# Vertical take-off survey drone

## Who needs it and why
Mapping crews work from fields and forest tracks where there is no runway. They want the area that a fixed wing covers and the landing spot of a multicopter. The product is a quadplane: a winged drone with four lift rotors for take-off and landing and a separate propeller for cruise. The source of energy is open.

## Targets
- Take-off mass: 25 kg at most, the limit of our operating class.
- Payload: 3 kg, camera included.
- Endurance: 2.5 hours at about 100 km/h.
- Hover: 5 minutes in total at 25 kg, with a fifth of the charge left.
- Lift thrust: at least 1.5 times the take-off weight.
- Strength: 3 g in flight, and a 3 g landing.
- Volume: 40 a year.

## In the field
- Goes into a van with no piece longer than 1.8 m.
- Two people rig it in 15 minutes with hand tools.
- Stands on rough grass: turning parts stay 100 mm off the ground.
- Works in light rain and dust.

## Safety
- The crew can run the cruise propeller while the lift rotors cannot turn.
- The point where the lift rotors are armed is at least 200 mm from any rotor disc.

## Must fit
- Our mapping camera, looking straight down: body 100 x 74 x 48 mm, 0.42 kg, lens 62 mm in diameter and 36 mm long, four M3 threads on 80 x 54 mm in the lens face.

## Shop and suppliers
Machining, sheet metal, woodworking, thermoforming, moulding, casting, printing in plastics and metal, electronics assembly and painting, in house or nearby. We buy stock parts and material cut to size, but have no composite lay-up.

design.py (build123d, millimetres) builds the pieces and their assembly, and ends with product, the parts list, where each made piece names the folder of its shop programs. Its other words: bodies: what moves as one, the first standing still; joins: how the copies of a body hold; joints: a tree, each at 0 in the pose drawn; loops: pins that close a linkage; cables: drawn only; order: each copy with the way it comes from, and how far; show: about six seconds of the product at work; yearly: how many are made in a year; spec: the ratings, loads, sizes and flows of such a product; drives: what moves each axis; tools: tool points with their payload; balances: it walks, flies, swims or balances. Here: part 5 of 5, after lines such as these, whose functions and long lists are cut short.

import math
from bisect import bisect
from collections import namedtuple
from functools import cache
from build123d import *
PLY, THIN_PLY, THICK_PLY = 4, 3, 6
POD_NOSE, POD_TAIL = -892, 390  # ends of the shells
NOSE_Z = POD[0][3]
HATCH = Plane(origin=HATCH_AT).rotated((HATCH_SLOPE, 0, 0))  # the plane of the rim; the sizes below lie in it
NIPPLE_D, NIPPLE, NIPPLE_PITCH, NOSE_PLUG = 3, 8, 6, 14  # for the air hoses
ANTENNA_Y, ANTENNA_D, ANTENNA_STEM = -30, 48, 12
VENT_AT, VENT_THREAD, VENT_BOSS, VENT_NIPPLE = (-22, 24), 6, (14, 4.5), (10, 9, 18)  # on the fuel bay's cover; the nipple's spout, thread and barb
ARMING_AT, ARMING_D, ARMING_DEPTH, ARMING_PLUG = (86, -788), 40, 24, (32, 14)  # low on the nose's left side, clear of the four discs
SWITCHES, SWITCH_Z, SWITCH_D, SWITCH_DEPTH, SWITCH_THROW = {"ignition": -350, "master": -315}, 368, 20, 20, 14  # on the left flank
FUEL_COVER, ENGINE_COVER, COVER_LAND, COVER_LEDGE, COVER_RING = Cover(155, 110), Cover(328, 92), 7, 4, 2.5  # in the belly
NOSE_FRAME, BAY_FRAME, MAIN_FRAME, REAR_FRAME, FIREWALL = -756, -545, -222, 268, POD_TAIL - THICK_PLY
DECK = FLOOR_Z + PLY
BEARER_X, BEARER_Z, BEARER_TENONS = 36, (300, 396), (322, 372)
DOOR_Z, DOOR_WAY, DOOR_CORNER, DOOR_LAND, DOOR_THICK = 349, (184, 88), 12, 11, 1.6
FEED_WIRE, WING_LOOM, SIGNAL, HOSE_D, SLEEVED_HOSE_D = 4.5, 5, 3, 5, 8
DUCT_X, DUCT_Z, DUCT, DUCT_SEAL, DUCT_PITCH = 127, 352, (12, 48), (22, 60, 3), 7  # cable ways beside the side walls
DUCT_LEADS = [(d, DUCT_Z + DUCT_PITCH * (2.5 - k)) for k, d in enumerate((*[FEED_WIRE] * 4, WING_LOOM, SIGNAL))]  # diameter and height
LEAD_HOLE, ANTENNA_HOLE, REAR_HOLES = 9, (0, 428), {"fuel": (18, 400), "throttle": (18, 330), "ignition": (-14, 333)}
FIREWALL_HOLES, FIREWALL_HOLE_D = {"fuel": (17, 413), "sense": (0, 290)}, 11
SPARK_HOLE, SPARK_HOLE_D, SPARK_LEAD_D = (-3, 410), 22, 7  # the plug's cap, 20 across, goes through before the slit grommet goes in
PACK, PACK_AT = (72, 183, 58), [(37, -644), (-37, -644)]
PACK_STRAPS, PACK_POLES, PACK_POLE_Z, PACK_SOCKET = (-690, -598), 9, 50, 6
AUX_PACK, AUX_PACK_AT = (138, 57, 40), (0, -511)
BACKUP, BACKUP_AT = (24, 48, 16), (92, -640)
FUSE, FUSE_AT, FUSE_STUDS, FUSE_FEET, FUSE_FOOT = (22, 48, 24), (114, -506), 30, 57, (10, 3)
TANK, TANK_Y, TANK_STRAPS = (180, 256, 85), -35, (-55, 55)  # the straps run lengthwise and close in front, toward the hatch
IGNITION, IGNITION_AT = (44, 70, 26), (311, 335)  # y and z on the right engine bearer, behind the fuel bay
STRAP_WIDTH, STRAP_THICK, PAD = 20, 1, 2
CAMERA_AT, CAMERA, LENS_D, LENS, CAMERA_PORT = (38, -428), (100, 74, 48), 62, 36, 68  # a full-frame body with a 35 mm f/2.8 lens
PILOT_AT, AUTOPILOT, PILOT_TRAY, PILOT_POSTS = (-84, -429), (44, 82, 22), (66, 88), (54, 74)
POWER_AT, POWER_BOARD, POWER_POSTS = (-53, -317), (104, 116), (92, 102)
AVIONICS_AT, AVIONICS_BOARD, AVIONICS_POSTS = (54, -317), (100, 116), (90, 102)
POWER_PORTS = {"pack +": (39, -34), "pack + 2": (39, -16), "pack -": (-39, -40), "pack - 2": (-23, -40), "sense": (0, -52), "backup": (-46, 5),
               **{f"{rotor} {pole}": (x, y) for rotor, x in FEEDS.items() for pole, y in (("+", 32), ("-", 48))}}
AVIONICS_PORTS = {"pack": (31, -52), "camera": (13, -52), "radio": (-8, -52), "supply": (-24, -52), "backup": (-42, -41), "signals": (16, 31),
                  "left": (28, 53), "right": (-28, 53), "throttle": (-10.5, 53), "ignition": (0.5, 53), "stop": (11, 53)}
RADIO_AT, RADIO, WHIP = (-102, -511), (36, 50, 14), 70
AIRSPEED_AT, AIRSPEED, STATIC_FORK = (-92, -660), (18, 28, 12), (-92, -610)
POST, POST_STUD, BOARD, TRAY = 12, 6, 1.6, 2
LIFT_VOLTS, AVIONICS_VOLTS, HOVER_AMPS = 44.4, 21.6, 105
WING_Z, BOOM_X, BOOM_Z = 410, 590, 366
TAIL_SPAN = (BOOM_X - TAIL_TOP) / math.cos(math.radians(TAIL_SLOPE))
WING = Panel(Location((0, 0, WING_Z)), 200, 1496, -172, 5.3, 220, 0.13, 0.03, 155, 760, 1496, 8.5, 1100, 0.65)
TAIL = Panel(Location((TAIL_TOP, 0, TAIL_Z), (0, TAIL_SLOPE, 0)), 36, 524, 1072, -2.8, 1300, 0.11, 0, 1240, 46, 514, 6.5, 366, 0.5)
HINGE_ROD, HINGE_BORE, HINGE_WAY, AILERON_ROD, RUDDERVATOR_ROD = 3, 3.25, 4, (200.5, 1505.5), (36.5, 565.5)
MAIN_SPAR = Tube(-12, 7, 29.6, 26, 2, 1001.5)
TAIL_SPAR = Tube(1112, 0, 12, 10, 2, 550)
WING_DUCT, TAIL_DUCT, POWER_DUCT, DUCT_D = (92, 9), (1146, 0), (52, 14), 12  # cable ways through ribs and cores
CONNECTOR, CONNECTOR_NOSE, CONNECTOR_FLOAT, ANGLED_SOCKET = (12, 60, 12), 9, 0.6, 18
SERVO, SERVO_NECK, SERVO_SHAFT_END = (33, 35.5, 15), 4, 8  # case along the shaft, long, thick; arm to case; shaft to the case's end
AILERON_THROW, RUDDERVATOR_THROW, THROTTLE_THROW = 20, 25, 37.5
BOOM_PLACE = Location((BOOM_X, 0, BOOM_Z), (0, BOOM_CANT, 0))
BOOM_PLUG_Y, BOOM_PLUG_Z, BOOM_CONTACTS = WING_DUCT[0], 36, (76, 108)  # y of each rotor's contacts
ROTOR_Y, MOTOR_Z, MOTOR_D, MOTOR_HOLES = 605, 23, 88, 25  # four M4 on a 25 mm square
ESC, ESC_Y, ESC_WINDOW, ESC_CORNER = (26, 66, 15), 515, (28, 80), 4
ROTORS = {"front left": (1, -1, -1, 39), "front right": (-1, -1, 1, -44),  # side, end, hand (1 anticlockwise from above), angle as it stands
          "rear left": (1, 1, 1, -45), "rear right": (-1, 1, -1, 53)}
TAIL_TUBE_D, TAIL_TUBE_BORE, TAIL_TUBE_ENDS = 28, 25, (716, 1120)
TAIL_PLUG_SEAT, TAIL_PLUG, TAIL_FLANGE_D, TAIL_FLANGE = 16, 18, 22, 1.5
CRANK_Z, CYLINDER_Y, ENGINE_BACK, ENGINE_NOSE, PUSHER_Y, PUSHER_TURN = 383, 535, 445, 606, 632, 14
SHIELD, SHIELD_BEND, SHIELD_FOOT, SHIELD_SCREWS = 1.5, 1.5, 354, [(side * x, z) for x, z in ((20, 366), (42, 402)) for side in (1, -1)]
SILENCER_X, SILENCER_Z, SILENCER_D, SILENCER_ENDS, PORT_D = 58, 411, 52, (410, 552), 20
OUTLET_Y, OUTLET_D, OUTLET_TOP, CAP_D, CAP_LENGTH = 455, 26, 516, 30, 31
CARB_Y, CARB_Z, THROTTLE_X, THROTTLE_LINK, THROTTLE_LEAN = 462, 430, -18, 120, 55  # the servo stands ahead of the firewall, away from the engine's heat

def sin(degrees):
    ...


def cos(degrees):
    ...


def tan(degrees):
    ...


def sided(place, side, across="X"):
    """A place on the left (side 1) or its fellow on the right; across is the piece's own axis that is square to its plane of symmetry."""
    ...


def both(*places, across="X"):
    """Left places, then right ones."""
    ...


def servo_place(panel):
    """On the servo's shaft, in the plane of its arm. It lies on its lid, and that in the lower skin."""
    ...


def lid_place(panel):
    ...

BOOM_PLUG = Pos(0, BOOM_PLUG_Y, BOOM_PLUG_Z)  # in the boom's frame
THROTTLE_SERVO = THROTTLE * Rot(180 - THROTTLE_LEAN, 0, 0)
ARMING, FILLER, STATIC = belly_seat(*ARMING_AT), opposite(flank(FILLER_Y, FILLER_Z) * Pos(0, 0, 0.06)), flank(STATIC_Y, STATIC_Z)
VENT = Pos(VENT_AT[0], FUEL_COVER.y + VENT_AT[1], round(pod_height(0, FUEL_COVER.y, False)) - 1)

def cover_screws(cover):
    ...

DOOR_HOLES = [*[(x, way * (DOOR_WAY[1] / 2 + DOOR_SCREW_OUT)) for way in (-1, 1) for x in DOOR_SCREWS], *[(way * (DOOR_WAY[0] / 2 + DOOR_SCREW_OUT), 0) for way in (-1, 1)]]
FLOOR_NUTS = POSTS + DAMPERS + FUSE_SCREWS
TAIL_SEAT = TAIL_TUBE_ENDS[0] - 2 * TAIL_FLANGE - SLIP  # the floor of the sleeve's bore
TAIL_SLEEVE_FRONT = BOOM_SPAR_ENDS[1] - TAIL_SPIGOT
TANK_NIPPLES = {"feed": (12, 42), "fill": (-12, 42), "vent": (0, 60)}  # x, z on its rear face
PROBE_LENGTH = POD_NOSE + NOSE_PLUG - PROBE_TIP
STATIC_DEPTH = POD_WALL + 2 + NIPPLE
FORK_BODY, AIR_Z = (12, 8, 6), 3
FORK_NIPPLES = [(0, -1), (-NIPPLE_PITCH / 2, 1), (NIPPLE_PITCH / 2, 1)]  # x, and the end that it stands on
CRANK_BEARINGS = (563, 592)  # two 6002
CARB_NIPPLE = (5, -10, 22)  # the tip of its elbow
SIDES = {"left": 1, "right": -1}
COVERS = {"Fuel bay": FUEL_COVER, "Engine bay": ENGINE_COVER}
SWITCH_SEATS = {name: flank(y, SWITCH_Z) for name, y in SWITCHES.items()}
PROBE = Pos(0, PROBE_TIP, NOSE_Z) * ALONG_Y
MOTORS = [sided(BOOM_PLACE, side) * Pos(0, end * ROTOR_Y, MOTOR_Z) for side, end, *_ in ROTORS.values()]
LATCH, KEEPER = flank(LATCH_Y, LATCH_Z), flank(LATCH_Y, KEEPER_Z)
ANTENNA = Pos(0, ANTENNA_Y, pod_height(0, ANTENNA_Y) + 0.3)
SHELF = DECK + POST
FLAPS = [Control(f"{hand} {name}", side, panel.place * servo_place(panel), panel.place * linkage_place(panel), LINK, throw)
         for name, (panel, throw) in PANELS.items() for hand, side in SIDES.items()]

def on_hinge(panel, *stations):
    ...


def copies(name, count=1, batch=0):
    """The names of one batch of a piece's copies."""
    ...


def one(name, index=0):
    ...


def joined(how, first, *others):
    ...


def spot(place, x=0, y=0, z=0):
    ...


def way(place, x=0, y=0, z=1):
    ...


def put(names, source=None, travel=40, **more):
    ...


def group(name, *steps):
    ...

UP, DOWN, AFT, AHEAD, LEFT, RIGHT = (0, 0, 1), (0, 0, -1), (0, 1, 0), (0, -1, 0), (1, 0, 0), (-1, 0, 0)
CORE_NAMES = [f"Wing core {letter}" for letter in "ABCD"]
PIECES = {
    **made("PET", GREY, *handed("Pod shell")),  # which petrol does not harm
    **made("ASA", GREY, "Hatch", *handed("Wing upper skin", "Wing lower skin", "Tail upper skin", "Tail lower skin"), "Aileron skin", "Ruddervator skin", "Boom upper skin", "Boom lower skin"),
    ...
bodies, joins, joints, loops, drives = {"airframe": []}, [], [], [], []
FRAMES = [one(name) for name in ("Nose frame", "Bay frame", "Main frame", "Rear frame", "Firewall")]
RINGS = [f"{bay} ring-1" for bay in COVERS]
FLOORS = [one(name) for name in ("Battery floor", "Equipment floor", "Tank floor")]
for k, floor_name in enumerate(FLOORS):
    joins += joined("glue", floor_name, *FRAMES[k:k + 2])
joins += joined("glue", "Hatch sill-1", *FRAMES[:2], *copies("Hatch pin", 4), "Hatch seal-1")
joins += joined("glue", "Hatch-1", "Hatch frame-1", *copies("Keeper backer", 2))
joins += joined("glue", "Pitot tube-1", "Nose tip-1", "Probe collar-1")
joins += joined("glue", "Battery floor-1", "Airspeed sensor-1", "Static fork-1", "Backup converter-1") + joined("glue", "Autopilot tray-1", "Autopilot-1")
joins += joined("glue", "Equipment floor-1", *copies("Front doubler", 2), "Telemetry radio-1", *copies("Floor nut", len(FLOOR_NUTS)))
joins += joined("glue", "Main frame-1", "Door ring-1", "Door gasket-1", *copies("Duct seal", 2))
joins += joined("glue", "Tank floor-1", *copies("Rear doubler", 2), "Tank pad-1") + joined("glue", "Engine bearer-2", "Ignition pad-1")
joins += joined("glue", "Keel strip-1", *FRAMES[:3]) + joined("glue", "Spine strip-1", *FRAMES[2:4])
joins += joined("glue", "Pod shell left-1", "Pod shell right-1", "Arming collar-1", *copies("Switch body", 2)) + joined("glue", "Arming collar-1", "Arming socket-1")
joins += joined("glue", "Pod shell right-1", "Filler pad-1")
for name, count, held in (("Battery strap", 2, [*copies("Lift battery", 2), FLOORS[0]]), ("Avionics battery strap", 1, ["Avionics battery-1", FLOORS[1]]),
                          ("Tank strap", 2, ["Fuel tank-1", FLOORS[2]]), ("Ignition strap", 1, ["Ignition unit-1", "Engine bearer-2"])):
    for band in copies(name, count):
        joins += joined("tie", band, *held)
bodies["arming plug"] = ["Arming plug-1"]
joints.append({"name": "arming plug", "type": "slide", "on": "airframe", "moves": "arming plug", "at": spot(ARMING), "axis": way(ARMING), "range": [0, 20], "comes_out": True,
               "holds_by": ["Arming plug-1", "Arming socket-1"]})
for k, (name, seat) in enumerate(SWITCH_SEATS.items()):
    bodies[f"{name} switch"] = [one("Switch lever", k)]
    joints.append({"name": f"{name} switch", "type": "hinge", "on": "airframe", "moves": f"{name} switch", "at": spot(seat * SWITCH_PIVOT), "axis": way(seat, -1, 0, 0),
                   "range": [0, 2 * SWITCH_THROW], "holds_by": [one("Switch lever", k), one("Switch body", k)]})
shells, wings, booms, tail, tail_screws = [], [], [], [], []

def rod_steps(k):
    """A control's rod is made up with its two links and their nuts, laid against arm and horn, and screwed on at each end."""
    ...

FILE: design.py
def servo_steps(k, hand):
    """The servo is screwed to its lid, the lid into the skin, and the rod goes on."""
    place, lid = sided(FLAPS[k].servo, FLAPS[k].side), one(f"Servo lid {hand}", k // 2)
    out, below, name = way(place, FLAPS[k].side, 0, 0), way(place, 0, 0, -1), f"{FLAPS[k].name} servo"
    bodies[FLAPS[k].name].append(one("Horn nut", k))
    return [group(name, put(lid), put([one("Servo case", k), one("Servo output", k)], way(place)), put(copies("Servo screw", 2, k), out, 20)),
            put(f"@{name}", below), put(copies("Lid screw", 4, k), below), *rod_steps(k), put(one("Horn nut", k), way(place, -FLAPS[k].side, 0, 0), 20)]


def web_steps(s, name):
    """The hinge's arm is glued into the web, and that is laid against the core."""
    web, arm = one(f"{name} web", s), one(f"{name} hinge arm", s)
    joins.append([web, arm, "glue"])
    return [group(web, put(web), put(arm, AHEAD)), put(f"@{web}", AFT)]


def flap_steps(k, name, panel):
    """Two skins close on five plugs. The flap is held into the finished panel, and its rod is pushed through: from the wing's root, or from the tail's bullet."""
    control, s = FLAPS[k], k % 2
    place = sided(on_hinge(panel, 0)[0], control.side)
    (lower, upper), plugs, horn_name = copies(f"{name} skin", 2, s), copies(f"{name} plug", 5, s), one(f"{name} horn", s)
    bodies[control.name] = [lower, upper, *plugs, horn_name]
    joins.extend(joined("glue", lower, upper, *plugs, horn_name) + joined("glue", upper, *plugs))
    source, travel = (-control.side, AILERON_ROD[1]) if panel is WING else (control.side, RUDDERVATOR_ROD[1])
    return [group(control.name, put(lower), put(plugs, way(place)), put(upper, way(place)), put(horn_name, way(place, 0, 0, -1))),
            put(f"@{control.name}", way(place, 0, 1, 0), 100), put(one(f"{name} hinge rod", s), way(place, source, 0, 0), travel)]

for s, (hand, side) in enumerate(SIDES.items()):
    mine = lambda name: f"{name} {hand}-1"
    out, inward = (side, 0, 0), (-side, 0, 0)
    boom, panel, latch, keeper = (sided(place, side) for place in (BOOM_PLACE, TAIL.place, LATCH, KEEPER))
    above, below = way(boom), way(boom, 0, 0, -1)

    # pod shell
    joins += joined("glue", mine("Pod shell"), *FRAMES, *FLOORS, "Hatch sill-1", "Nose tip-1", "GNSS antenna-1", mine("Root block"), one("Latch backer", s),
                    one("Static port", s), "Keel strip-1", "Spine strip-1", *RINGS)
    joins += joined("glue", one("Side wall", s), *FLOORS[1:], *FRAMES[2:4], "Wing sleeve-1", one("Front doubler", s), one("Rear doubler", s))
    joins += joined("glue", one("Engine bearer", s), *FRAMES[3:])
    joins += joined("glue", mine("Root block"), "Wing sleeve-1", *copies("Knob bush", 3, s), one("Harness socket", s))
    joins += joined("glue", "Firewall-1", one("Nut plate", s))
    fittings = [put(RINGS, UP, 20), put("Arming collar-1", way(ARMING, 0, 0, -1), 20), put(["Arming socket-1", "Arming plug-1"], way(ARMING))] if side > 0 else [
        put("Filler pad-1", way(FILLER, 0, 0, -1)), put("Fuel filler-1", way(FILLER)), put("Filler nut-1", way(FILLER, 0, 0, -1))]
    shells += [group(f"{hand} shell", put(mine("Pod shell")), put(mine("Root block"), inward, 220), put(copies("Knob bush", 3, s), UP),
                     put(one("Latch backer", s), way(latch, 0, 0, -1), 170), put(one("Static port", s), way(sided(STATIC, side), 0, 0, -1), 170),
                     put(one("Harness socket", s), out), *fittings),
               put(f"@{hand} shell", out, 280)]

    # wing: plates, ribs and cores are threaded on the tubes, each up to the one before, and the skins are laid on last
    main, outer, rear, box = [one(name, s) for name in ("Main spar", "Outer spar", "Rear spar", "Torsion box")]
    plate, cheeks, lugs, rib = one("Root plate", s), [one("Inner cheek", s), one("Outer cheek", s)], copies("Boom lug", 2, s), one("Wing rib", s)
    root_rib, boom_rib, hinge_rib = [mine(name) for name in ("Root rib", "Boom rib", "Hinge rib")]
    cores, skins = [mine(name) for name in CORE_NAMES], [mine("Wing lower skin"), mine("Wing upper skin")]
    inboard, outboard = [plate, root_rib, cores[0], *cheeks, boom_rib], [hinge_rib, cores[2], rib, cores[3], mine("Winglet")]
    for skin in skins:
        joins += joined("glue", skin, *inboard, cores[1], *outboard, one("Aileron web", s))
    joins += joined("glue", skins[0], skins[1], mine("Aileron servo frame")) + joined("glue", one("Aileron web", s), *cores[2:])
    plugs, rivets = copies("Box plug", 2, s), [copies("Plug rivet", 4, 2 * s + end) for end in (0, 1)]
    joins += [[plugs[0], plate, "glue"], [plugs[1], cheeks[1], "glue"]]
    joins += joined("glue", box, *plugs, root_rib, cores[0], cheeks[0], boom_rib) + joined("glue", main, *inboard, cores[1], *outboard[:3]) + joined("glue", rear, *inboard, cores[1], *outboard) + joined("glue", outer, *outboard)
    joins += joined("glue", root_rib, plate, one("Lock pin", s), one("Harness plug", s)) + joined("glue", plate, one("Lock pin", s))
    joins += joined("glue", boom_rib, *cheeks, one("Angled socket", s)) + [[cheek, lug, "glue"] for cheek in cheeks for lug in lugs]
    threaded = [cores[0], f"@{hand} boom rib", cores[1], hinge_rib, outer, cores[2], rib, cores[3]]
    wings += [group(f"{hand} wing", put(plate), put(plugs[0], out), put(rivets[0], inward), put(root_rib, out), put([main, rear, box], out, WING.root + 40),
                    group(f"{hand} outer cheek", put(cheeks[1]), put(plugs[1], inward), put(rivets[1], out)),
                    group(f"{hand} boom rib", put(boom_rib), put(lugs, way(boom, side, 0, 0)), put(one("Angled socket", s), way(boom, -side, 0, 0)),
                          put(cheeks[0], inward), put(f"@{hand} outer cheek", out)),
                    *[put(name, out, WING.tip) for name in threaded], put(mine("Aileron servo frame"), way(sided(lid_place(WING), side), 0, 0, -1)), *web_steps(s, "Aileron"),
                    put(skins[0], DOWN), put(skins[1], UP),
                    put([one("Lock pin", s), one("Harness plug", s)], inward, 220), put(mine("Winglet"), out), *flap_steps(s, "Aileron", WING),
                    *servo_steps(s, hand)),
              put(f"@{hand} wing", out, WING.root + 10), put(copies("Wing knob", 3, s), UP)]

    # boom
    cores, spar, ends = copies("Boom core", 2, s), one("Boom spar", s), [one("Boom nose", s), one("Tail socket", s)]
    sleeve, pillars = one("Tail sleeve", s), [one("Front pillar", s), one("Rear pillar", s)]
    covers, rotors = [one("Boom lower skin", s), one("Boom upper skin", s)], (s, s + 2)
    joins += joined("glue", spar, *cores, *ends, *pillars, *copies("Boom nut", 2, s), *[nut for k in rotors for nut in copies("Controller nut", 2, k)])
    joins += [[one("Controller plate", k), one("Speed controller", k), "glue"] for k in rotors]  # with a glue that conducts heat
    controllers = [step for k in rotors for name in [f"{list(ROTORS)[k]} controller"]
                   for step in (group(name, put(one("Controller plate", k)), put(one("Speed controller", k), above)), put(f"@{name}", below), put(copies("Controller screw, thread lock", 2, k), below))]
    for cover in covers:
        joins += joined("glue", cover, *cores, *ends)
    joins += joined("glue", covers[1], covers[0], mine("Pylon")) + joined("glue", mine("Pylon"), *pillars, one("Harness plug", 2 + s))
    joins += joined("glue", sleeve, ends[1], one("Tail receptacle", s))
    booms += [group(f"{hand} boom", put(spar), put(one("Boom nut", 2 * s), AHEAD, 600), put(one("Boom nut", 2 * s + 1), AFT, 560),
                    put(copies("Controller nut", 2, s), AHEAD, 200), put(copies("Controller nut", 2, s + 2), AFT, 220),
                    put(copies("Spar grommet", 2, s), below),
                    put(ends[0], AHEAD), put(ends[1], AFT, 70), group(f"{hand} sleeve", put(sleeve), put(one("Tail receptacle", s), AFT, 140)), put(f"@{hand} sleeve", AFT, 130),
                    *[put(name, way(boom, across, 0, 0)) for name, across in zip(cores, (1, -1))], put(covers[0], below), put(covers[1], above), *controllers,
                    put(pillars, above), put(mine("Pylon"), above, 60), put(one("Harness plug", 2 + s), above), put(one("Boom nose screw", s), above), put([one("Motor mount", k) for k in rotors], above),
                    *[put([one("Lift motor base", k), one("Lift motor stator", k), *copies("Lift motor bearing", 2, k), one("Lift motor rotor", k)], above) for k in rotors],
                    put([name for k in rotors for name in copies("Motor screw, thread lock", 4, k)], below, 60)),
              put(f"@{hand} boom", below, 120), put([one("Front boom screw, nylon patch", s), one("Rear boom screw, nylon patch", s)], above, 80)]

    # tail
    foam, skins, root = mine("Tail core"), [mine("Tail lower skin"), mine("Tail upper skin")], one("Tail root", s)
    along = way(panel, side, 0, 0)
    for skin in skins:
        joins += joined("glue", skin, foam, one("Ruddervator web", s), root, "Tail bridge-1")
    joins += joined("glue", skins[0], skins[1], mine("Tail servo frame")) + joined("glue", one("Tail spar", s), foam, root, "Tail bridge-1") + joined("glue", foam, one("Ruddervator web", s))
    joins += joined("glue", one("Tail tube", s), root, one("Tail insert", s), one("Tail collar", s)) + joined("glue", one("Tail insert", s), one("Tail plug", s))
    tail += [group(f"{hand} tail panel", put(foam), put(one("Tail spar", s), along, TAIL_SPAR.end), put(mine("Tail servo frame"), way(sided(TAIL.place * lid_place(TAIL), side), 0, 0, -1)),
                   *web_steps(s, "Ruddervator"), put(skins[0], way(panel, 0, 0, -1)), put(skins[1], way(panel))),
             put(f"@{hand} tail panel", along, 60), put(root, along, 60), *flap_steps(2 + s, "Ruddervator", TAIL), put(one("Hinge screw", s), along), *servo_steps(2 + s, hand),
             put(one("Tail tube", s), AHEAD, 100), put(one("Tail collar", s), AHEAD, 130), put(one("Tail insert", s), AHEAD), put(one("Tail plug", s), AHEAD)]
    tail_screws += [put(one("Tail screw, nylon patch", s), below)]

    # the exhaust's caps come off before the engine is started
    bodies[f"{hand} cap"] = [one("Outlet cap", s)]
    joints.append({"name": f"{hand} cap", "type": "slide", "on": "airframe", "moves": f"{hand} cap", "at": [side * SILENCER_X, OUTLET_Y, OUTLET_TOP], "axis": list(UP),
                   "range": [0, 40], "loose": True})

# ---------------------------------------------------------------- rotors and engine
propellers = []
for k, (name, blade_name) in enumerate(zip(ROTORS, ("Lift propeller CW-1", "Lift propeller CCW-1", "Lift propeller CCW-2", "Lift propeller CW-2"))):
    body, axis = f"{name} rotor", way(MOTORS[k])
    bodies[body] = [one("Lift motor rotor", k), blade_name, one("Clamp plate", k), *copies("Clamp screw, thread lock", 4, k)]
    joints.append({"name": body, "type": "hinge", "on": "airframe", "moves": body, "at": spot(MOTORS[k]), "axis": axis})
    drives.append({"joint": body, "by": [one("Lift motor stator", k), one("Lift motor rotor", k)], "rated": 2.2, "peak": 4, "speed": 34800})
    propellers += [put(blade_name, axis), put(one("Clamp plate", k), axis), put(copies("Clamp screw, thread lock", 4, k), axis)]
bodies["pusher"] = ["Crankshaft-1", "Pusher propeller-1", "Pusher washer-1", "Pusher nut-1"]
bodies["throttle"] = ["Throttle lever-1"]
joints.append({"name": "pusher", "type": "hinge", "on": "airframe", "moves": "pusher", "at": [0, CRANK_BEARINGS[0], CRANK_Z], "axis": list(AFT)})
drives.append({"joint": "pusher", "by": ["Engine crankcase-1", "Crankshaft-1"], "rated": 3.6, "peak": 4.5, "speed": 51000})
# Each silencer is held to the cylinder by the engine's own two screws, which are not drawn
engine = group(
    "power plant", put("Engine plate-1"), put(copies("Engine standoff", 4), AFT),
    put(["Engine crankcase-1", *copies("Crank bearing", 2), "Crankshaft-1", "Carburettor-1", "Throttle lever-1"], AFT), put(copies("Engine screw, thread lock", 4), AHEAD, 60))
*throttle_rod, lever_screw = rod_steps(4)
firewall = group(
    "firewall", put("Firewall-1"), put(copies("Nut plate", 2), AHEAD), put([*copies("Firewall grommet", 2), "Spark grommet-1"], AFT),
    put("Heat shield-1", AFT), put(copies("Shield screw", len(SHIELD_SCREWS)), AFT), put(copies("Shield nut", len(SHIELD_SCREWS)), AHEAD), put("Throttle bracket-1", AHEAD),
    put(copies("Bracket screw", 2), AFT), put(["Servo case-5", "Servo output-5"], AHEAD), put(copies("Servo screw", 2, 4), RIGHT, 80), *throttle_rod)
frames = [
    group("main frame", put("Main frame-1"), put("Door ring-1", AFT), put(["Door gasket-1", *copies("Duct seal", 2), "Lead grommet-1"], AHEAD)), put("@main frame", AHEAD, 110),
    group("rear frame", put("Rear frame-1"), put([*copies("Lead grommet", 3)[1:], "Hose grommet-1"], AFT)), put("@rear frame", AFT)]
chassis = group(
    "chassis", put("Tank floor-1"), put(copies("Rear doubler", 2), UP), put(copies("Side wall", 2), UP), *frames,
    put(copies("Engine bearer", 2), AFT), put("Ignition pad-1", path=[[10, 0, 0], [0, 0, -80]]), firewall, put("@firewall", AFT, 60), put(copies("Front doubler", 2), DOWN),
    *[put(name, AHEAD, 110) for name in ("Equipment floor-1", "Bay frame-1", "Battery floor-1", "Nose frame-1")],
    put("Tank pad-1", UP, 200), put("Wing sleeve-1", LEFT, 2 * WING.root), put(copies("Floor nut", len(FLOOR_NUTS)), DOWN),
    put("Hatch sill-1", way(HATCH.location), 120), put(copies("Hatch pin", 4), way(HATCH.location), 120), put("Hatch seal-1", way(HATCH.location), 120),
    put("Keel strip-1", DOWN, 80), put("Spine strip-1", UP, 60))
belly_covers = [group("fuel bay cover", put("Fuel bay cover-1"), put("Vent nipple-1", DOWN), put("Vent nut-1", UP)), put(["@fuel bay cover"], DOWN), put("Engine bay cover-1", DOWN),
                *[put(name, way(seat), 20) for k, cover in enumerate(COVERS.values()) for name, seat in zip(copies("Cover screw", 4, k), cover_screws(cover))]]

# Straps are threaded while the chassis is open and only closed at their steps here; cables are laid before each skin goes on
# The hoses are pushed on and clipped through the fuel bay's opening, once the tank is in; the vent's loop is long enough to be clipped to the cover in the hand.
order = [
    chassis, put("@chassis"), *shells[:2], group("nose", put("Nose tip-1"), put("Pitot tube-1", AFT, 110), put("Probe collar-1", AHEAD, 80)), put("@nose", RIGHT, 160), *shells[2:],
    put("GNSS antenna-1", UP),
    *[put([one("Switch body", k), one("Switch lever", k)], way(seat)) for k, seat in enumerate(SWITCH_SEATS.values())],
    put(copies("Bow spacer", 8), DOWN), put(["Front bow-1", "Rear bow-1"], DOWN), put(copies("Bow washer", 8), DOWN), put(copies("Bow screw, thread lock", 8), DOWN, 50),
    put("Ignition unit-1", path=[[1, 0, -15], [18, ENGINE_COVER.y - IGNITION_AT[0], 0], [0, 0, -140]]), put("Ignition strap-1", in_place="threaded"),
    put("Fuel tank-1", path=[[0, 0, DOOR_Z - TANK[2] / 2 - DECK - PAD], [0, -374, 0], [0, 0, 220]]), put(copies("Tank strap", 2), in_place="threaded"), *belly_covers,
    put("Tank door-1", path=[[0, -10, 0], [0, 0, 1.2], [0, -50, 0], [0, 0, 220]]), put(copies("Door screw", len(DOOR_HOLES)), path=[[0, -50, 0], [0, 0, 220]]),
    put([*copies("Board post", 8), *copies("Tray damper", 4), *copies("Autopilot damper", 4), "Lift fuse-1"], UP, 220), put(copies("Floor screw, thread lock", 2), UP, 220),
    put(["Power board-1", "Avionics board-1", "Autopilot tray-1"], UP, 220), put("Autopilot-1", UP, 220),
    group("camera", put("Camera plate-1"), put("Camera-1", UP), put(copies("Camera screw, thread lock", 4), DOWN)), put("@camera", UP, 240), put(copies("Tray screw, thread lock", 16), UP, 220),
    put(["Telemetry radio-1", "Airspeed sensor-1", "Static fork-1", "Backup converter-1"], UP, 220), put("Avionics battery-1", UP, 220), put("Avionics battery strap-1", in_place="threaded"),
    put(copies("Lift battery", 2), UP, 220), put(copies("Battery strap", 2), in_place="threaded"),
    put(copies("Engine isolator", 4), AFT), engine, put("@power plant", AFT, 70), put(copies("Isolator nut", 4), AFT, 14), lever_screw,
    *[put(one(name, s), path=[[0, 36, 0], [side * 80, 0, 0]]) for name in ("Engine snubber", "Snubber bolt, thread lock") for s, side in enumerate(SIDES.values())],
    put("Silencer left-1", LEFT, 100), put("Silencer right-1", RIGHT, 100), put(copies("Outlet cap", 2), UP),
    *wings, *booms, group("tail", put("Tail bridge-1"), *tail), put("@tail", AFT, 120), *tail_screws,
    *propellers, put("Pusher propeller-1", AFT, 60), put("Pusher washer-1", AFT), put("Pusher nut-1", AFT),
    group("hatch", put("Hatch-1"), *[put(one("Keeper backer", s), way(at, 0, 0, -1), 100) for s, at in enumerate(both(KEEPER))], put("Hatch frame-1", way(HATCH.location, 0, 0, -1))),
    put("@hatch", way(HATCH.location), 120),
    *[step for s, side in enumerate(SIDES.values()) for out in [way(sided(LATCH, side))]
      for step in (put([one("Latch", s), one("Latch keeper", s)], out), put(copies("Latch screw", 3, s)[:2], out), put(one("Latch screw", 3 * s + 2), way(sided(KEEPER, side))))],
]

# ---------------------------------------------------------------- harness
# Plugs, ring lugs, cable ties and hose clips are not drawn, and a hose ends at the tip of its nipple
RED_WIRE, BLACK_WIRE, LOOM, HOSE = "red rubber", "black rubber", "dark grey rubber", "#d8c23a rubber"
PACK_WIRE, BUS_WIRE, PHASE_WIRE = 8.5, 6.5, 3.2  # 6, 8 and 14 AWG silicone wire; the rotors' feeds are 12 AWG
LOOP_LEAD, AIR_HOSE_D = 1.8, 4
MOTOR_SLEEVE, SLEEVE_BEND, SLEEVE_CENTRE, PHASES = 9, 29, (11, 4.5), [(-1.7, -1), (0, 1.9), (1.7, -1)]  # in the boom's frame; each phase's place in the sleeve
STUD, SOCKET = 8, 7  # heights on the boards
cables = []


def lead(d, finish, *corners, side=1, inside=None):
    """A cable along straights, with its corners rounded to a little over three diameters: its own, or those of the sleeve that it lies inside."""
    points = [Vector(side * x, y, z) for x, y, z in corners]
    ways = [(b - a).normalized() for a, b in zip(points, points[1:])]
    through = [(points[0], ways[0])]
    for point, before, after in zip(points[1:], ways, ways[1:]):
        reach = 3.2 * (inside or d) * tan(before.get_angle(after) / 2)
        through += [(point - before * reach, before), (point + after * reach, after)]
    through.append((points[-1], ways[-1]))
    cables.append({"d": d, "finish": finish, "through": [["airframe", [round(v, 2) for v in at], [round(v, 4) for v in heading]] for at, heading in through]})


def servo_lead(*corners, side=1):
    """Ground, supply and signal, laid together."""
    for finish, offset in ((BLACK_WIRE, (0.6, -0.6, 0)), (RED_WIRE, (0, 0.6, -0.6)), ("white rubber", (-0.6, 0, 0.6))):
        lead(1.3, finish, *[Vector(corner) + Vector(offset) for corner in corners], side=side)


def within(place, *points):
    return [spot(place, *point) for point in points]


def rising(board_at, port, top, height=SOCKET):
    """From a socket or stud on a board, straight up to that level."""
    x, y = board_at[0] + port[0], board_at[1] + port[1]
    return [(x, y, SHELF + BOARD + height), (x, y, top)]


stud = lambda name, top: rising(POWER_AT, POWER_PORTS[name], top, STUD)
socket = lambda name, top: rising(AVIONICS_AT, AVIONICS_PORTS[name], top)
autopilot = lambda column, end, top: rising(PILOT_AT, (13 * column, 31 * end), top, 9.5)
switch = lambda name, aft, up=0: [spot(SWITCH_SEATS[name], aft, up, -SWITCH_DEPTH - inward) for inward in (0, 18)]
PACK_END, PACK_Z, DUCT_FRONT = PACK_AT[0][1] + PACK[1] / 2 + PACK_SOCKET, DECK + PACK_POLE_Z, MAIN_FRAME - 36

# Lift supply: from the fuse forward to the arming socket and back, side by side along the left pack
arming = lambda x, y, rise: [spot(ARMING, x, y, -ARMING_DEPTH - inward) for inward in (0, rise)]
inner, outer = PACK_AT[0][0] - PACK_POLES, PACK_AT[0][0] + PACK_POLES
lead(PACK_WIRE, BLACK_WIRE, (inner, PACK_END, PACK_Z), (inner, PACK_END + 30, PACK_Z), (-inner, PACK_END + 30, PACK_Z), (-inner, PACK_END, PACK_Z))
fuse = lambda end: [(FUSE_AT[0], FUSE_AT[1] + end * FUSE_STUDS / 2, z) for z in (DECK + FUSE[2], PACK_Z + 3)]
lead(PACK_WIRE, RED_WIRE, (outer, PACK_END, PACK_Z), (outer, PACK_END + 50, PACK_Z), *fuse(1)[::-1])
lead(PACK_WIRE, RED_WIRE, *fuse(-1), (112, -610, PACK_Z + 3), (92, -700, 338), (92, -735, 338), *arming(9, 0, 34)[::-1])
for k, suffix in enumerate(("", " 2")):
    x, top, z = (k - 0.5) * BUS_WIRE - outer, 348 - 8 * k, 337 - 7 * k
    plus = stud("pack +" + suffix, top)
    lead(BUS_WIRE, RED_WIRE, *arming(-7, 5 - 10 * k, 34 - 5 * k), (81, -738, z - 12), (81, -590, z), (92, -545, z + 16), (100, -495, z + 21), (100, plus[0][1], top), *plus[::-1])
    lead(BUS_WIRE, BLACK_WIRE, (x, PACK_END, PACK_Z), (x, -490, PACK_Z), (x, -410, 356), *stud("pack -" + suffix, 356)[::-1])

for hand, side in SIDES.items():
    as_left = lambda points: [(side * x, y, z) for x, y, z in points]
    root_z, boom, tail_panel = WING_Z + WING_DUCT[1], BOOM_PLACE, TAIL.place
    past = lambda x, y, z: (x, WING_DUCT[0] + y, root_z + z)

    # Through the pod to the wing's root, and through the wing to the side of the boom's socket: a pair for each rotor, and the loom
    feeds = [(FEED_WIRE, finish, f"{end} {hand} {pole}") for end in ("front", "rear") for pole, finish in (("+", RED_WIRE), ("-", BLACK_WIRE))]
    for k, (d, finish, port) in enumerate([*feeds, (WING_LOOM, LOOM, None)]):
        z, y, across = DUCT_LEADS[k][1], WING_DUCT[0] - 21 + 8 * k, 5.2 * (k - 2)
        lead(d, finish, *as_left(stud(port, z) if port else socket(hand, z)), (DUCT_X, DUCT_FRONT + 8, z), (DUCT_X, y, z), (DUCT_X, y, root_z), (WING.root - CONNECTOR[2], y, root_z), side=side)
        lead(d, finish, (WING.root + CONNECTOR[2], y, root_z), (WING.root + 60, y, root_z), past(BOOM_X - 60, across, -3), past(BOOM_X - 15, across, -3),
             spot(boom * BOOM_PLUG, -CONNECTOR[0] / 2, across, ANGLED_SOCKET - 4), side=side)
    servo_lead(past(WING.root + CONNECTOR[2], 20, 0), past(WING.root + 60, 20, 0), past(BOOM_X - 60, 0, 3.5), past(BOOM_X + 30, 0, 3.5), past(BOOM_X + 80, 0, 0), past(WING.horn - 58, 0, 0),
               *within(WING.place * servo_place(WING), (-SERVO_NECK - SERVO[0] - 8, -14, 3), (-SERVO_NECK - SERVO[0], -14, 3)), side=side)

    # Down through the pylon and along the spar to the speed controllers; from these, in a braided sleeve, round the boom's outer side to the motors
    for end, duct in zip((-1, 1), BOOM_CONTACTS):
        near, far, motor = end * (ESC_Y - ESC[1] / 2), end * (ESC_Y + ESC[1] / 2), end * ROTOR_Y
        for d, finish, x, y, z in ((FEED_WIRE, RED_WIRE, 2.4, 0, -3), (FEED_WIRE, BLACK_WIRE, -2.4, 0, -3), (SIGNAL, LOOM, 0, 4 * end, 1)):
            lead(d, finish, *within(boom, (x, duct + y, BOOM_PLUG_Z - CONNECTOR[2]), (x, duct + y, z), (3 * x, near, z)), side=side)
        flank_x, belly_z = SLEEVE_CENTRE[0] + SLEEVE_BEND, SLEEVE_CENTRE[1] - SLEEVE_BEND
        lead(MOTOR_SLEEVE, BLACK_WIRE, *within(boom, (10, motor, belly_z), (flank_x, motor, belly_z), (flank_x, motor, 11), (flank_x - 4, motor, MOTOR_Z - 1)), side=side)
        for k, (aft, outward) in enumerate(PHASES, -1):
            y, reach = motor + aft, (SLEEVE_BEND + outward) / cos(15)
            bend = [(SLEEVE_CENTRE[0] + reach * sin(a), y, SLEEVE_CENTRE[1] - reach * cos(a)) for a in (15, 45, 75)]
            lead(PHASE_WIRE, BLACK_WIRE, *within(boom, (8 * k, far, -2), (-outward, y, 2.5 + 3.8 * k * end), (-outward, y, belly_z - outward), *bend,
                                                 (flank_x + outward, y, 11), (flank_x + outward - 4.5, y, MOTOR_Z + 1)), side=side)
    servo_lead(*within(boom, (0, BOOM_CONTACTS[1] - 4, BOOM_PLUG_Z - CONNECTOR[2]), (0, BOOM_CONTACTS[1] - 4, -7), (14, 200, -3), (14, 400, 9), (6, 570, 9), (6, 610, 6),
                               (0, TAIL_SLEEVE_FRONT + 10, 0), (0, TAIL_SEAT - TAIL_PLUG, 0)), side=side)
    servo_lead(*within(tail_panel, (TAIL_SPAN, TAIL_TUBE_ENDS[0] + TAIL_PLUG - 4, 0), (TAIL_SPAN, *TAIL_DUCT), (TAIL.horn + 20, *TAIL_DUCT), (TAIL.horn - 56, TAIL_DUCT[0], 3)),
         *within(tail_panel * servo_place(TAIL), (-SERVO_NECK - SERVO[0] - 20, -15, 4), (-SERVO_NECK - SERVO[0], -15, 3)), side=side)

# Avionics: the plus of the pack and that of the backup converter each go by a pole of the master switch
inlet = lambda port, dx, top: rising(AVIONICS_AT, (AVIONICS_PORTS[port][0] + dx, AVIONICS_PORTS[port][1]), top, 10)[::-1]
aux = lambda y, turn: [(x, AUX_PACK_AT[1] + y, 320) for x in (AUX_PACK[0] / 2, turn)]
lead(2.5, BLACK_WIRE, *aux(23, 92), (92, -385, 326), *inlet("pack", -2.5, 326))
lead(2.5, RED_WIRE, *aux(18, 97), (97, -455, 320), (113, -412, 372), (103, -345, 368), *switch("master", -4, 3)[::-1])
lead(2.5, RED_WIRE, *switch("master", 4, 3), (88, -312, 366), *inlet("pack", 2.5, 366))
backup = lambda x, top: [(BACKUP_AT[0] + x, BACKUP_AT[1] + BACKUP[1] / 2 + aft, DECK + 10) for aft in (0, 16)] + [(BACKUP_AT[0] + x + 2, BAY_FRAME - 8, top)]
lead(4, LOOM, *backup(6, 380), (60, -480, 388), (-70, -350, 388), *rising(POWER_AT, POWER_PORTS["backup"], 372, 10)[::-1])
lead(LOOP_LEAD, BLACK_WIRE, *backup(1, 370), (40, -440, 370), *inlet("backup", -2, 370))
lead(LOOP_LEAD, RED_WIRE, *backup(10, 360), (122, -450, 362), (103, -345, 359), *switch("master", -4, -3)[::-1])
lead(LOOP_LEAD, RED_WIRE, *switch("master", 4, -3), (60, -312, 358), *inlet("backup", 2, 358))

# The stop loop feeds the ignition through its switch alone, so the engine is started with the lift rail dead
loop = lambda dx, top: rising(AVIONICS_AT, (AVIONICS_PORTS["stop"][0] + dx, AVIONICS_PORTS["stop"][1]), top)
lead(LOOP_LEAD, RED_WIRE, *loop(-1.25, 326), (86, -292, 326), (90, -298, 390), (106, -354, 390), *switch("ignition", -4)[::-1])
lead(LOOP_LEAD, RED_WIRE, *switch("ignition", 4), (108, -345, 390), (94, -296, 390), (90, -290, 326), *loop(1.25, 326)[::-1])
radio = lambda dx, top: [(RADIO_AT[0] + dx, RADIO_AT[1] + 10, z) for z in (top, DECK + RADIO[2])]
lead(SIGNAL, LOOM, *socket("camera", 330), (AVIONICS_AT[0] + AVIONICS_PORTS["camera"][0], CAMERA_AT[1] + CAMERA[1] / 2, 330))
pilot_side, camera_side = PILOT_AT[0] + AUTOPILOT[0] / 2, CAMERA_AT[0] - CAMERA[0] / 2
lead(SIGNAL, LOOM, *[(x, CAMERA_AT[1], z) for x, z in ((pilot_side, 308), (pilot_side + 12, 308), (camera_side - 12, 324), (camera_side, 324))])
lead(SIGNAL, LOOM, *socket("radio", 366), *radio(8, 366))
lead(SIGNAL, LOOM, *socket("supply", 330), *autopilot(1, 1, 330)[::-1])
lead(WING_LOOM, LOOM, *socket("signals", 374), *autopilot(0, 1, 374)[::-1])
lead(SIGNAL, LOOM, *rising(POWER_AT, POWER_PORTS["sense"], 324), *autopilot(-1, 1, 326)[::-1])
lead(SIGNAL, LOOM, *autopilot(-1, -1, 330), *radio(-6, 330))
lead(SIGNAL, LOOM, *autopilot(1, -1, 346), (AIRSPEED_AT[0] + 10, -570, 346), (*AIRSPEED_AT, 346), (*AIRSPEED_AT, DECK + AIRSPEED[2]))
lead(SIGNAL, LOOM, *autopilot(0, -1, 396), (ANTENNA_HOLE[0], -290, ANTENNA_HOLE[1]), (ANTENNA_HOLE[0], ANTENNA_Y - 6, ANTENNA_HOLE[1]), spot(ANTENNA, 0, -3, -12))

# Air: total pressure from the probe to the sensor's front port, static pressure from both flanks by the fork to its rear port
sensor = lambda end, further=0: (AIRSPEED_AT[0], AIRSPEED_AT[1] + end * (AIRSPEED[1] / 2 + further), DECK + AIR_Z)
fork = lambda k, further=0: (STATIC_FORK[0] + FORK_NIPPLES[k][0], STATIC_FORK[1] + FORK_NIPPLES[k][1] * (FORK_BODY[1] / 2 + NIPPLE + further), DECK + AIR_Z)
static = lambda side: [spot(sided(STATIC, side), 0, 0, -STATIC_DEPTH - inward) for inward in (0, 14)]
air = lambda *corners: lead(AIR_HOSE_D, "white rubber", *corners)
air(spot(PROBE, 0, 0, PROBE_LENGTH + 2 + NIPPLE), (0, -845, NOSE_Z), (-82, -780, NOSE_Z), (-82, -735, NOSE_Z), sensor(-1, 20), sensor(-1))
air(sensor(1), fork(0))
air(*static(-1), (-128, -440, 352), (-128, -515, 352), (-104, -560, 330), fork(1, 16), fork(1))
air(*static(1), (118, -378, DECK + AIR_Z), (-112, -378, DECK + AIR_Z), (-126, -396, 304), (-128, -440, 346), (-126, -515, 346), (-97, -560, 328), fork(2, 16), fork(2))

# Engine
wall = lambda name, y, dx=0: (FIREWALL_HOLES[name][0] + dx, y, FIREWALL_HOLES[name][1])
nipple = lambda name, aft=0: (TANK_NIPPLES[name][0], TANK_Y + TANK[1] / 2 + 22 + aft, DECK + PAD + TANK_NIPPLES[name][1])
ignition = lambda y, z: (PLY / 2 - BEARER_X + PAD + IGNITION[2] - 8, IGNITION_AT[0] + y, IGNITION_AT[1] + z)
rear = lambda name, *aft: [(REAR_HOLES[name][0], REAR_FRAME + y, REAR_HOLES[name][1]) for y in aft]
duct = lambda side: [(side * DUCT_X, y, DUCT_LEADS[-1][1]) for y in (DUCT_FRONT + 12, 120)]
servo_lead(*socket("throttle", DUCT_LEADS[-1][1]), *duct(1), *rear("throttle", -28, 22), (28, 330, 371), (28, THROTTLE_SERVO.position.Y, 371), spot(THROTTLE_SERVO, -SERVO_NECK - SERVO[0], -10, 0))
lead(SIGNAL, LOOM, *socket("ignition", 322), (38, -248, 322), (-60, -244, 324), *duct(-1), *rear("ignition", -40), ignition(-IGNITION[1] / 2, -2))
lead(SIGNAL, LOOM, ignition(24, -IGNITION[0] / 2), ignition(24, -45), wall("sense", FIREWALL - 16), wall("sense", ENGINE_BACK + 80), (0, ENGINE_NOSE - 14, CRANK_Z - 50),
     (0, ENGINE_NOSE - 14, CRANK_Z - 20.5))
spark = lambda y: (SPARK_HOLE[0], y, SPARK_HOLE[1])
lead(SPARK_LEAD_D, "steel", ignition(-20, IGNITION[0] / 2), ignition(-20, 75), spark(FIREWALL - 30), spark(POD_TAIL + 18), (-8, 436, 486), (-12, CYLINDER_Y - 40, 486))
inlet_nipple = lambda ahead: (CARB_NIPPLE[0], CARB_Y + CARB_NIPPLE[1] - ahead, CARB_Z + CARB_NIPPLE[2])
sleeved = [wall("fuel", POD_TAIL + 13), inlet_nipple(14), inlet_nipple(0)]  # in a fire sleeve of glass and silicone, from the firewall to the carburettor
lead(HOSE_D, HOSE, nipple("feed"), nipple("feed", 50), *rear("fuel", -30, 30), wall("fuel", FIREWALL - 40), *sleeved, inside=SLEEVED_HOSE_D)
lead(SLEEVED_HOSE_D, LOOM, wall("fuel", FIREWALL - 12), *sleeved)
lead(HOSE_D, HOSE, nipple("fill"), nipple("fill", 30), spot(FILLER, 0, 0, -70), spot(FILLER, 0, 0, -24))
lead(HOSE_D, HOSE, nipple("vent"), nipple("vent", 20), (0, 140, 425), (-50, 225, 425), spot(VENT, 0, 0, 70), spot(VENT, 0, 0, VENT_NIPPLE[2]))


def flying(roll=0, pitch=0, throttle=0, rotors=0, pusher=0):
    """Sticks and throttle from -1 to 1, rotors and pusher in turns."""
    return {"left aileron servo": roll * AILERON_THROW, "right aileron servo": -roll * AILERON_THROW, "left ruddervator servo": pitch * RUDDERVATOR_THROW,
            "right ruddervator servo": pitch * RUDDERVATOR_THROW, "throttle servo": throttle * THROTTLE_THROW, "pusher": 360 * pusher,
            **{f"{name} rotor": hand * 360 * rotors for name, (_, _, hand, _) in ROTORS.items()}}


product = {
    "name": "Hybrid VTOL quadplane survey aircraft",
    "yearly": 40,
    "pieces": PIECES, "bodies": bodies, "joins": joins, "joints": joints, "loops": loops, "drives": drives, "order": order,
    "balances": True,
    "tools": [{"on": "Camera plate-1", "at": [*CAMERA_AT, SHELF], "payload_kg": 3}],

    # Lift rail: 44.4 V, 105 A in the hover and 284 A for seconds, from two 6S packs in series, by 6 AWG or twice 8 AWG through a 200 A fuse, the 300 A arming plug and the
    #   power board's two 180 A studs a pole and its shunts. Each rotor (71 A at most, no sensor or brake) has its own 80 A fuse, 85 A studs, 12 AWG pair and
    #   100 A contacts at the root and at the boom, up to its 80 A speed controller; three phases go on to the motor.
    # Avionics rail: 21.6 V, 1.5 A on average and 9 A with all servos stalled, from a 151 Wh pack (3.9 h to a fifth left, against 3.1 h of fuel) through one pole of the master
    #   switch and the avionics board's fuse. The autopilot reads that pack's volts. Under 18 V the backup converter takes over from the lift rail, through the other pole and a diode.
    # Servo rails: five of 8 V, 5 A each: one for each aileron and ruddervator (3.5 A stalled), and one for throttle and ignition.
    #   Each wing's loom carries its two rails and four signals: aileron, ruddervator, front rotor and rear rotor. Every servo reads its own position.
    # Camera rail: 12 V, 0.5 A. Logic rail: 4.95 V at 1.5 A, from two modules through ideal diodes, for the autopilot and radio; the power board sends the autopilot the lift rail's volts and amps.
    # The autopilot triggers the camera, and feeds and reads the GNSS antenna and the airspeed sensor. The ignition times the spark from the crank's Hall sensor, and sends
    #   the engine's speed back on its supply lead. It is live only while the master and its own switch are on and the autopilot holds its optocoupler on.
    # The engine is started by hand with the arming plug out, so that no rotor can turn. The plug goes in last and comes out first: from ahead of the nose, with the hand 250 mm from
    #   the nearest disc. It is the stop of all four rotors; the ignition switch, or the radio, stops the engine; the master switch cuts engine, servos and autopilot, armed or not.
    "cables": cables,
    "show": [{"move": flying(1, 1), "seconds": 0.6}, {"move": flying(-1, -1), "seconds": 0.8}, {"move": flying(0, 0, -1, 1, 1), "seconds": 0.8},
             {"move": flying(0, 0, -0.5, 7, 4), "seconds": 1.6, "steady": True}, {"move": flying(0.5, -0.6, 1, 10, 10), "seconds": 1.3, "steady": True},
             {"move": flying(0, 0, 0, 10, 15), "seconds": 1, "steady": True}],
    # The mass is an estimate: the 25 kg at which this class takes off, less its fuel and all payload but the camera. The temperatures are estimates too.
    # With formed skins it weighs 22.5 kg, and 23.9 kg with harness and paint: within 25 kg it takes its camera and 1.4 l of fuel, for 1.2 h. A full tank and the whole payload
    # make 29 kg, which needs a permit above that class; currents and loads are those of 29 kg, which the rotors' full thrust lifts 1.8 times, for 5.5 min in the hover.
    # The loads are full thrust, 3 g on the wings, and the tail's share. Tubes, box and plates bear them without the skins, which are weaker than laminates
    "spec": {"grams": 19900, "size": [3200, 2270, 680], "volts": LIFT_VOLTS, "watts": round(LIFT_VOLTS * HOVER_AMPS),
             "hot": {"Engine crankcase-1": 130, "Crankshaft-1": 70, "Crank bearing-1": 80, "Crank bearing-2": 80, "Carburettor-1": 50, "Throttle lever-1": 50,
                     "Silencer left-1": 250, "Silencer right-1": 250},
             "loads": [*[{"on": one("Motor mount", k), "newtons": 127, "way": list(UP)} for k in range(4)],
                       *[{"on": one("Main spar", s), "newtons": 430, "way": list(UP), "at": [side * 800, MAIN_SPAR.y, WING_Z + MAIN_SPAR.z]} for s, side in enumerate(SIDES.values())],
                       *[{"on": one("Tail spar", s), "newtons": 75, "way": way(sided(TAIL.place, side), 0, 0, -1)} for s, side in enumerate(SIDES.values())],
                       {"on": "Tail bridge-1", "newtons": 80, "way": list(DOWN)}, {"on": "Engine plate-1", "newtons": 110, "way": list(AHEAD)}]},
}
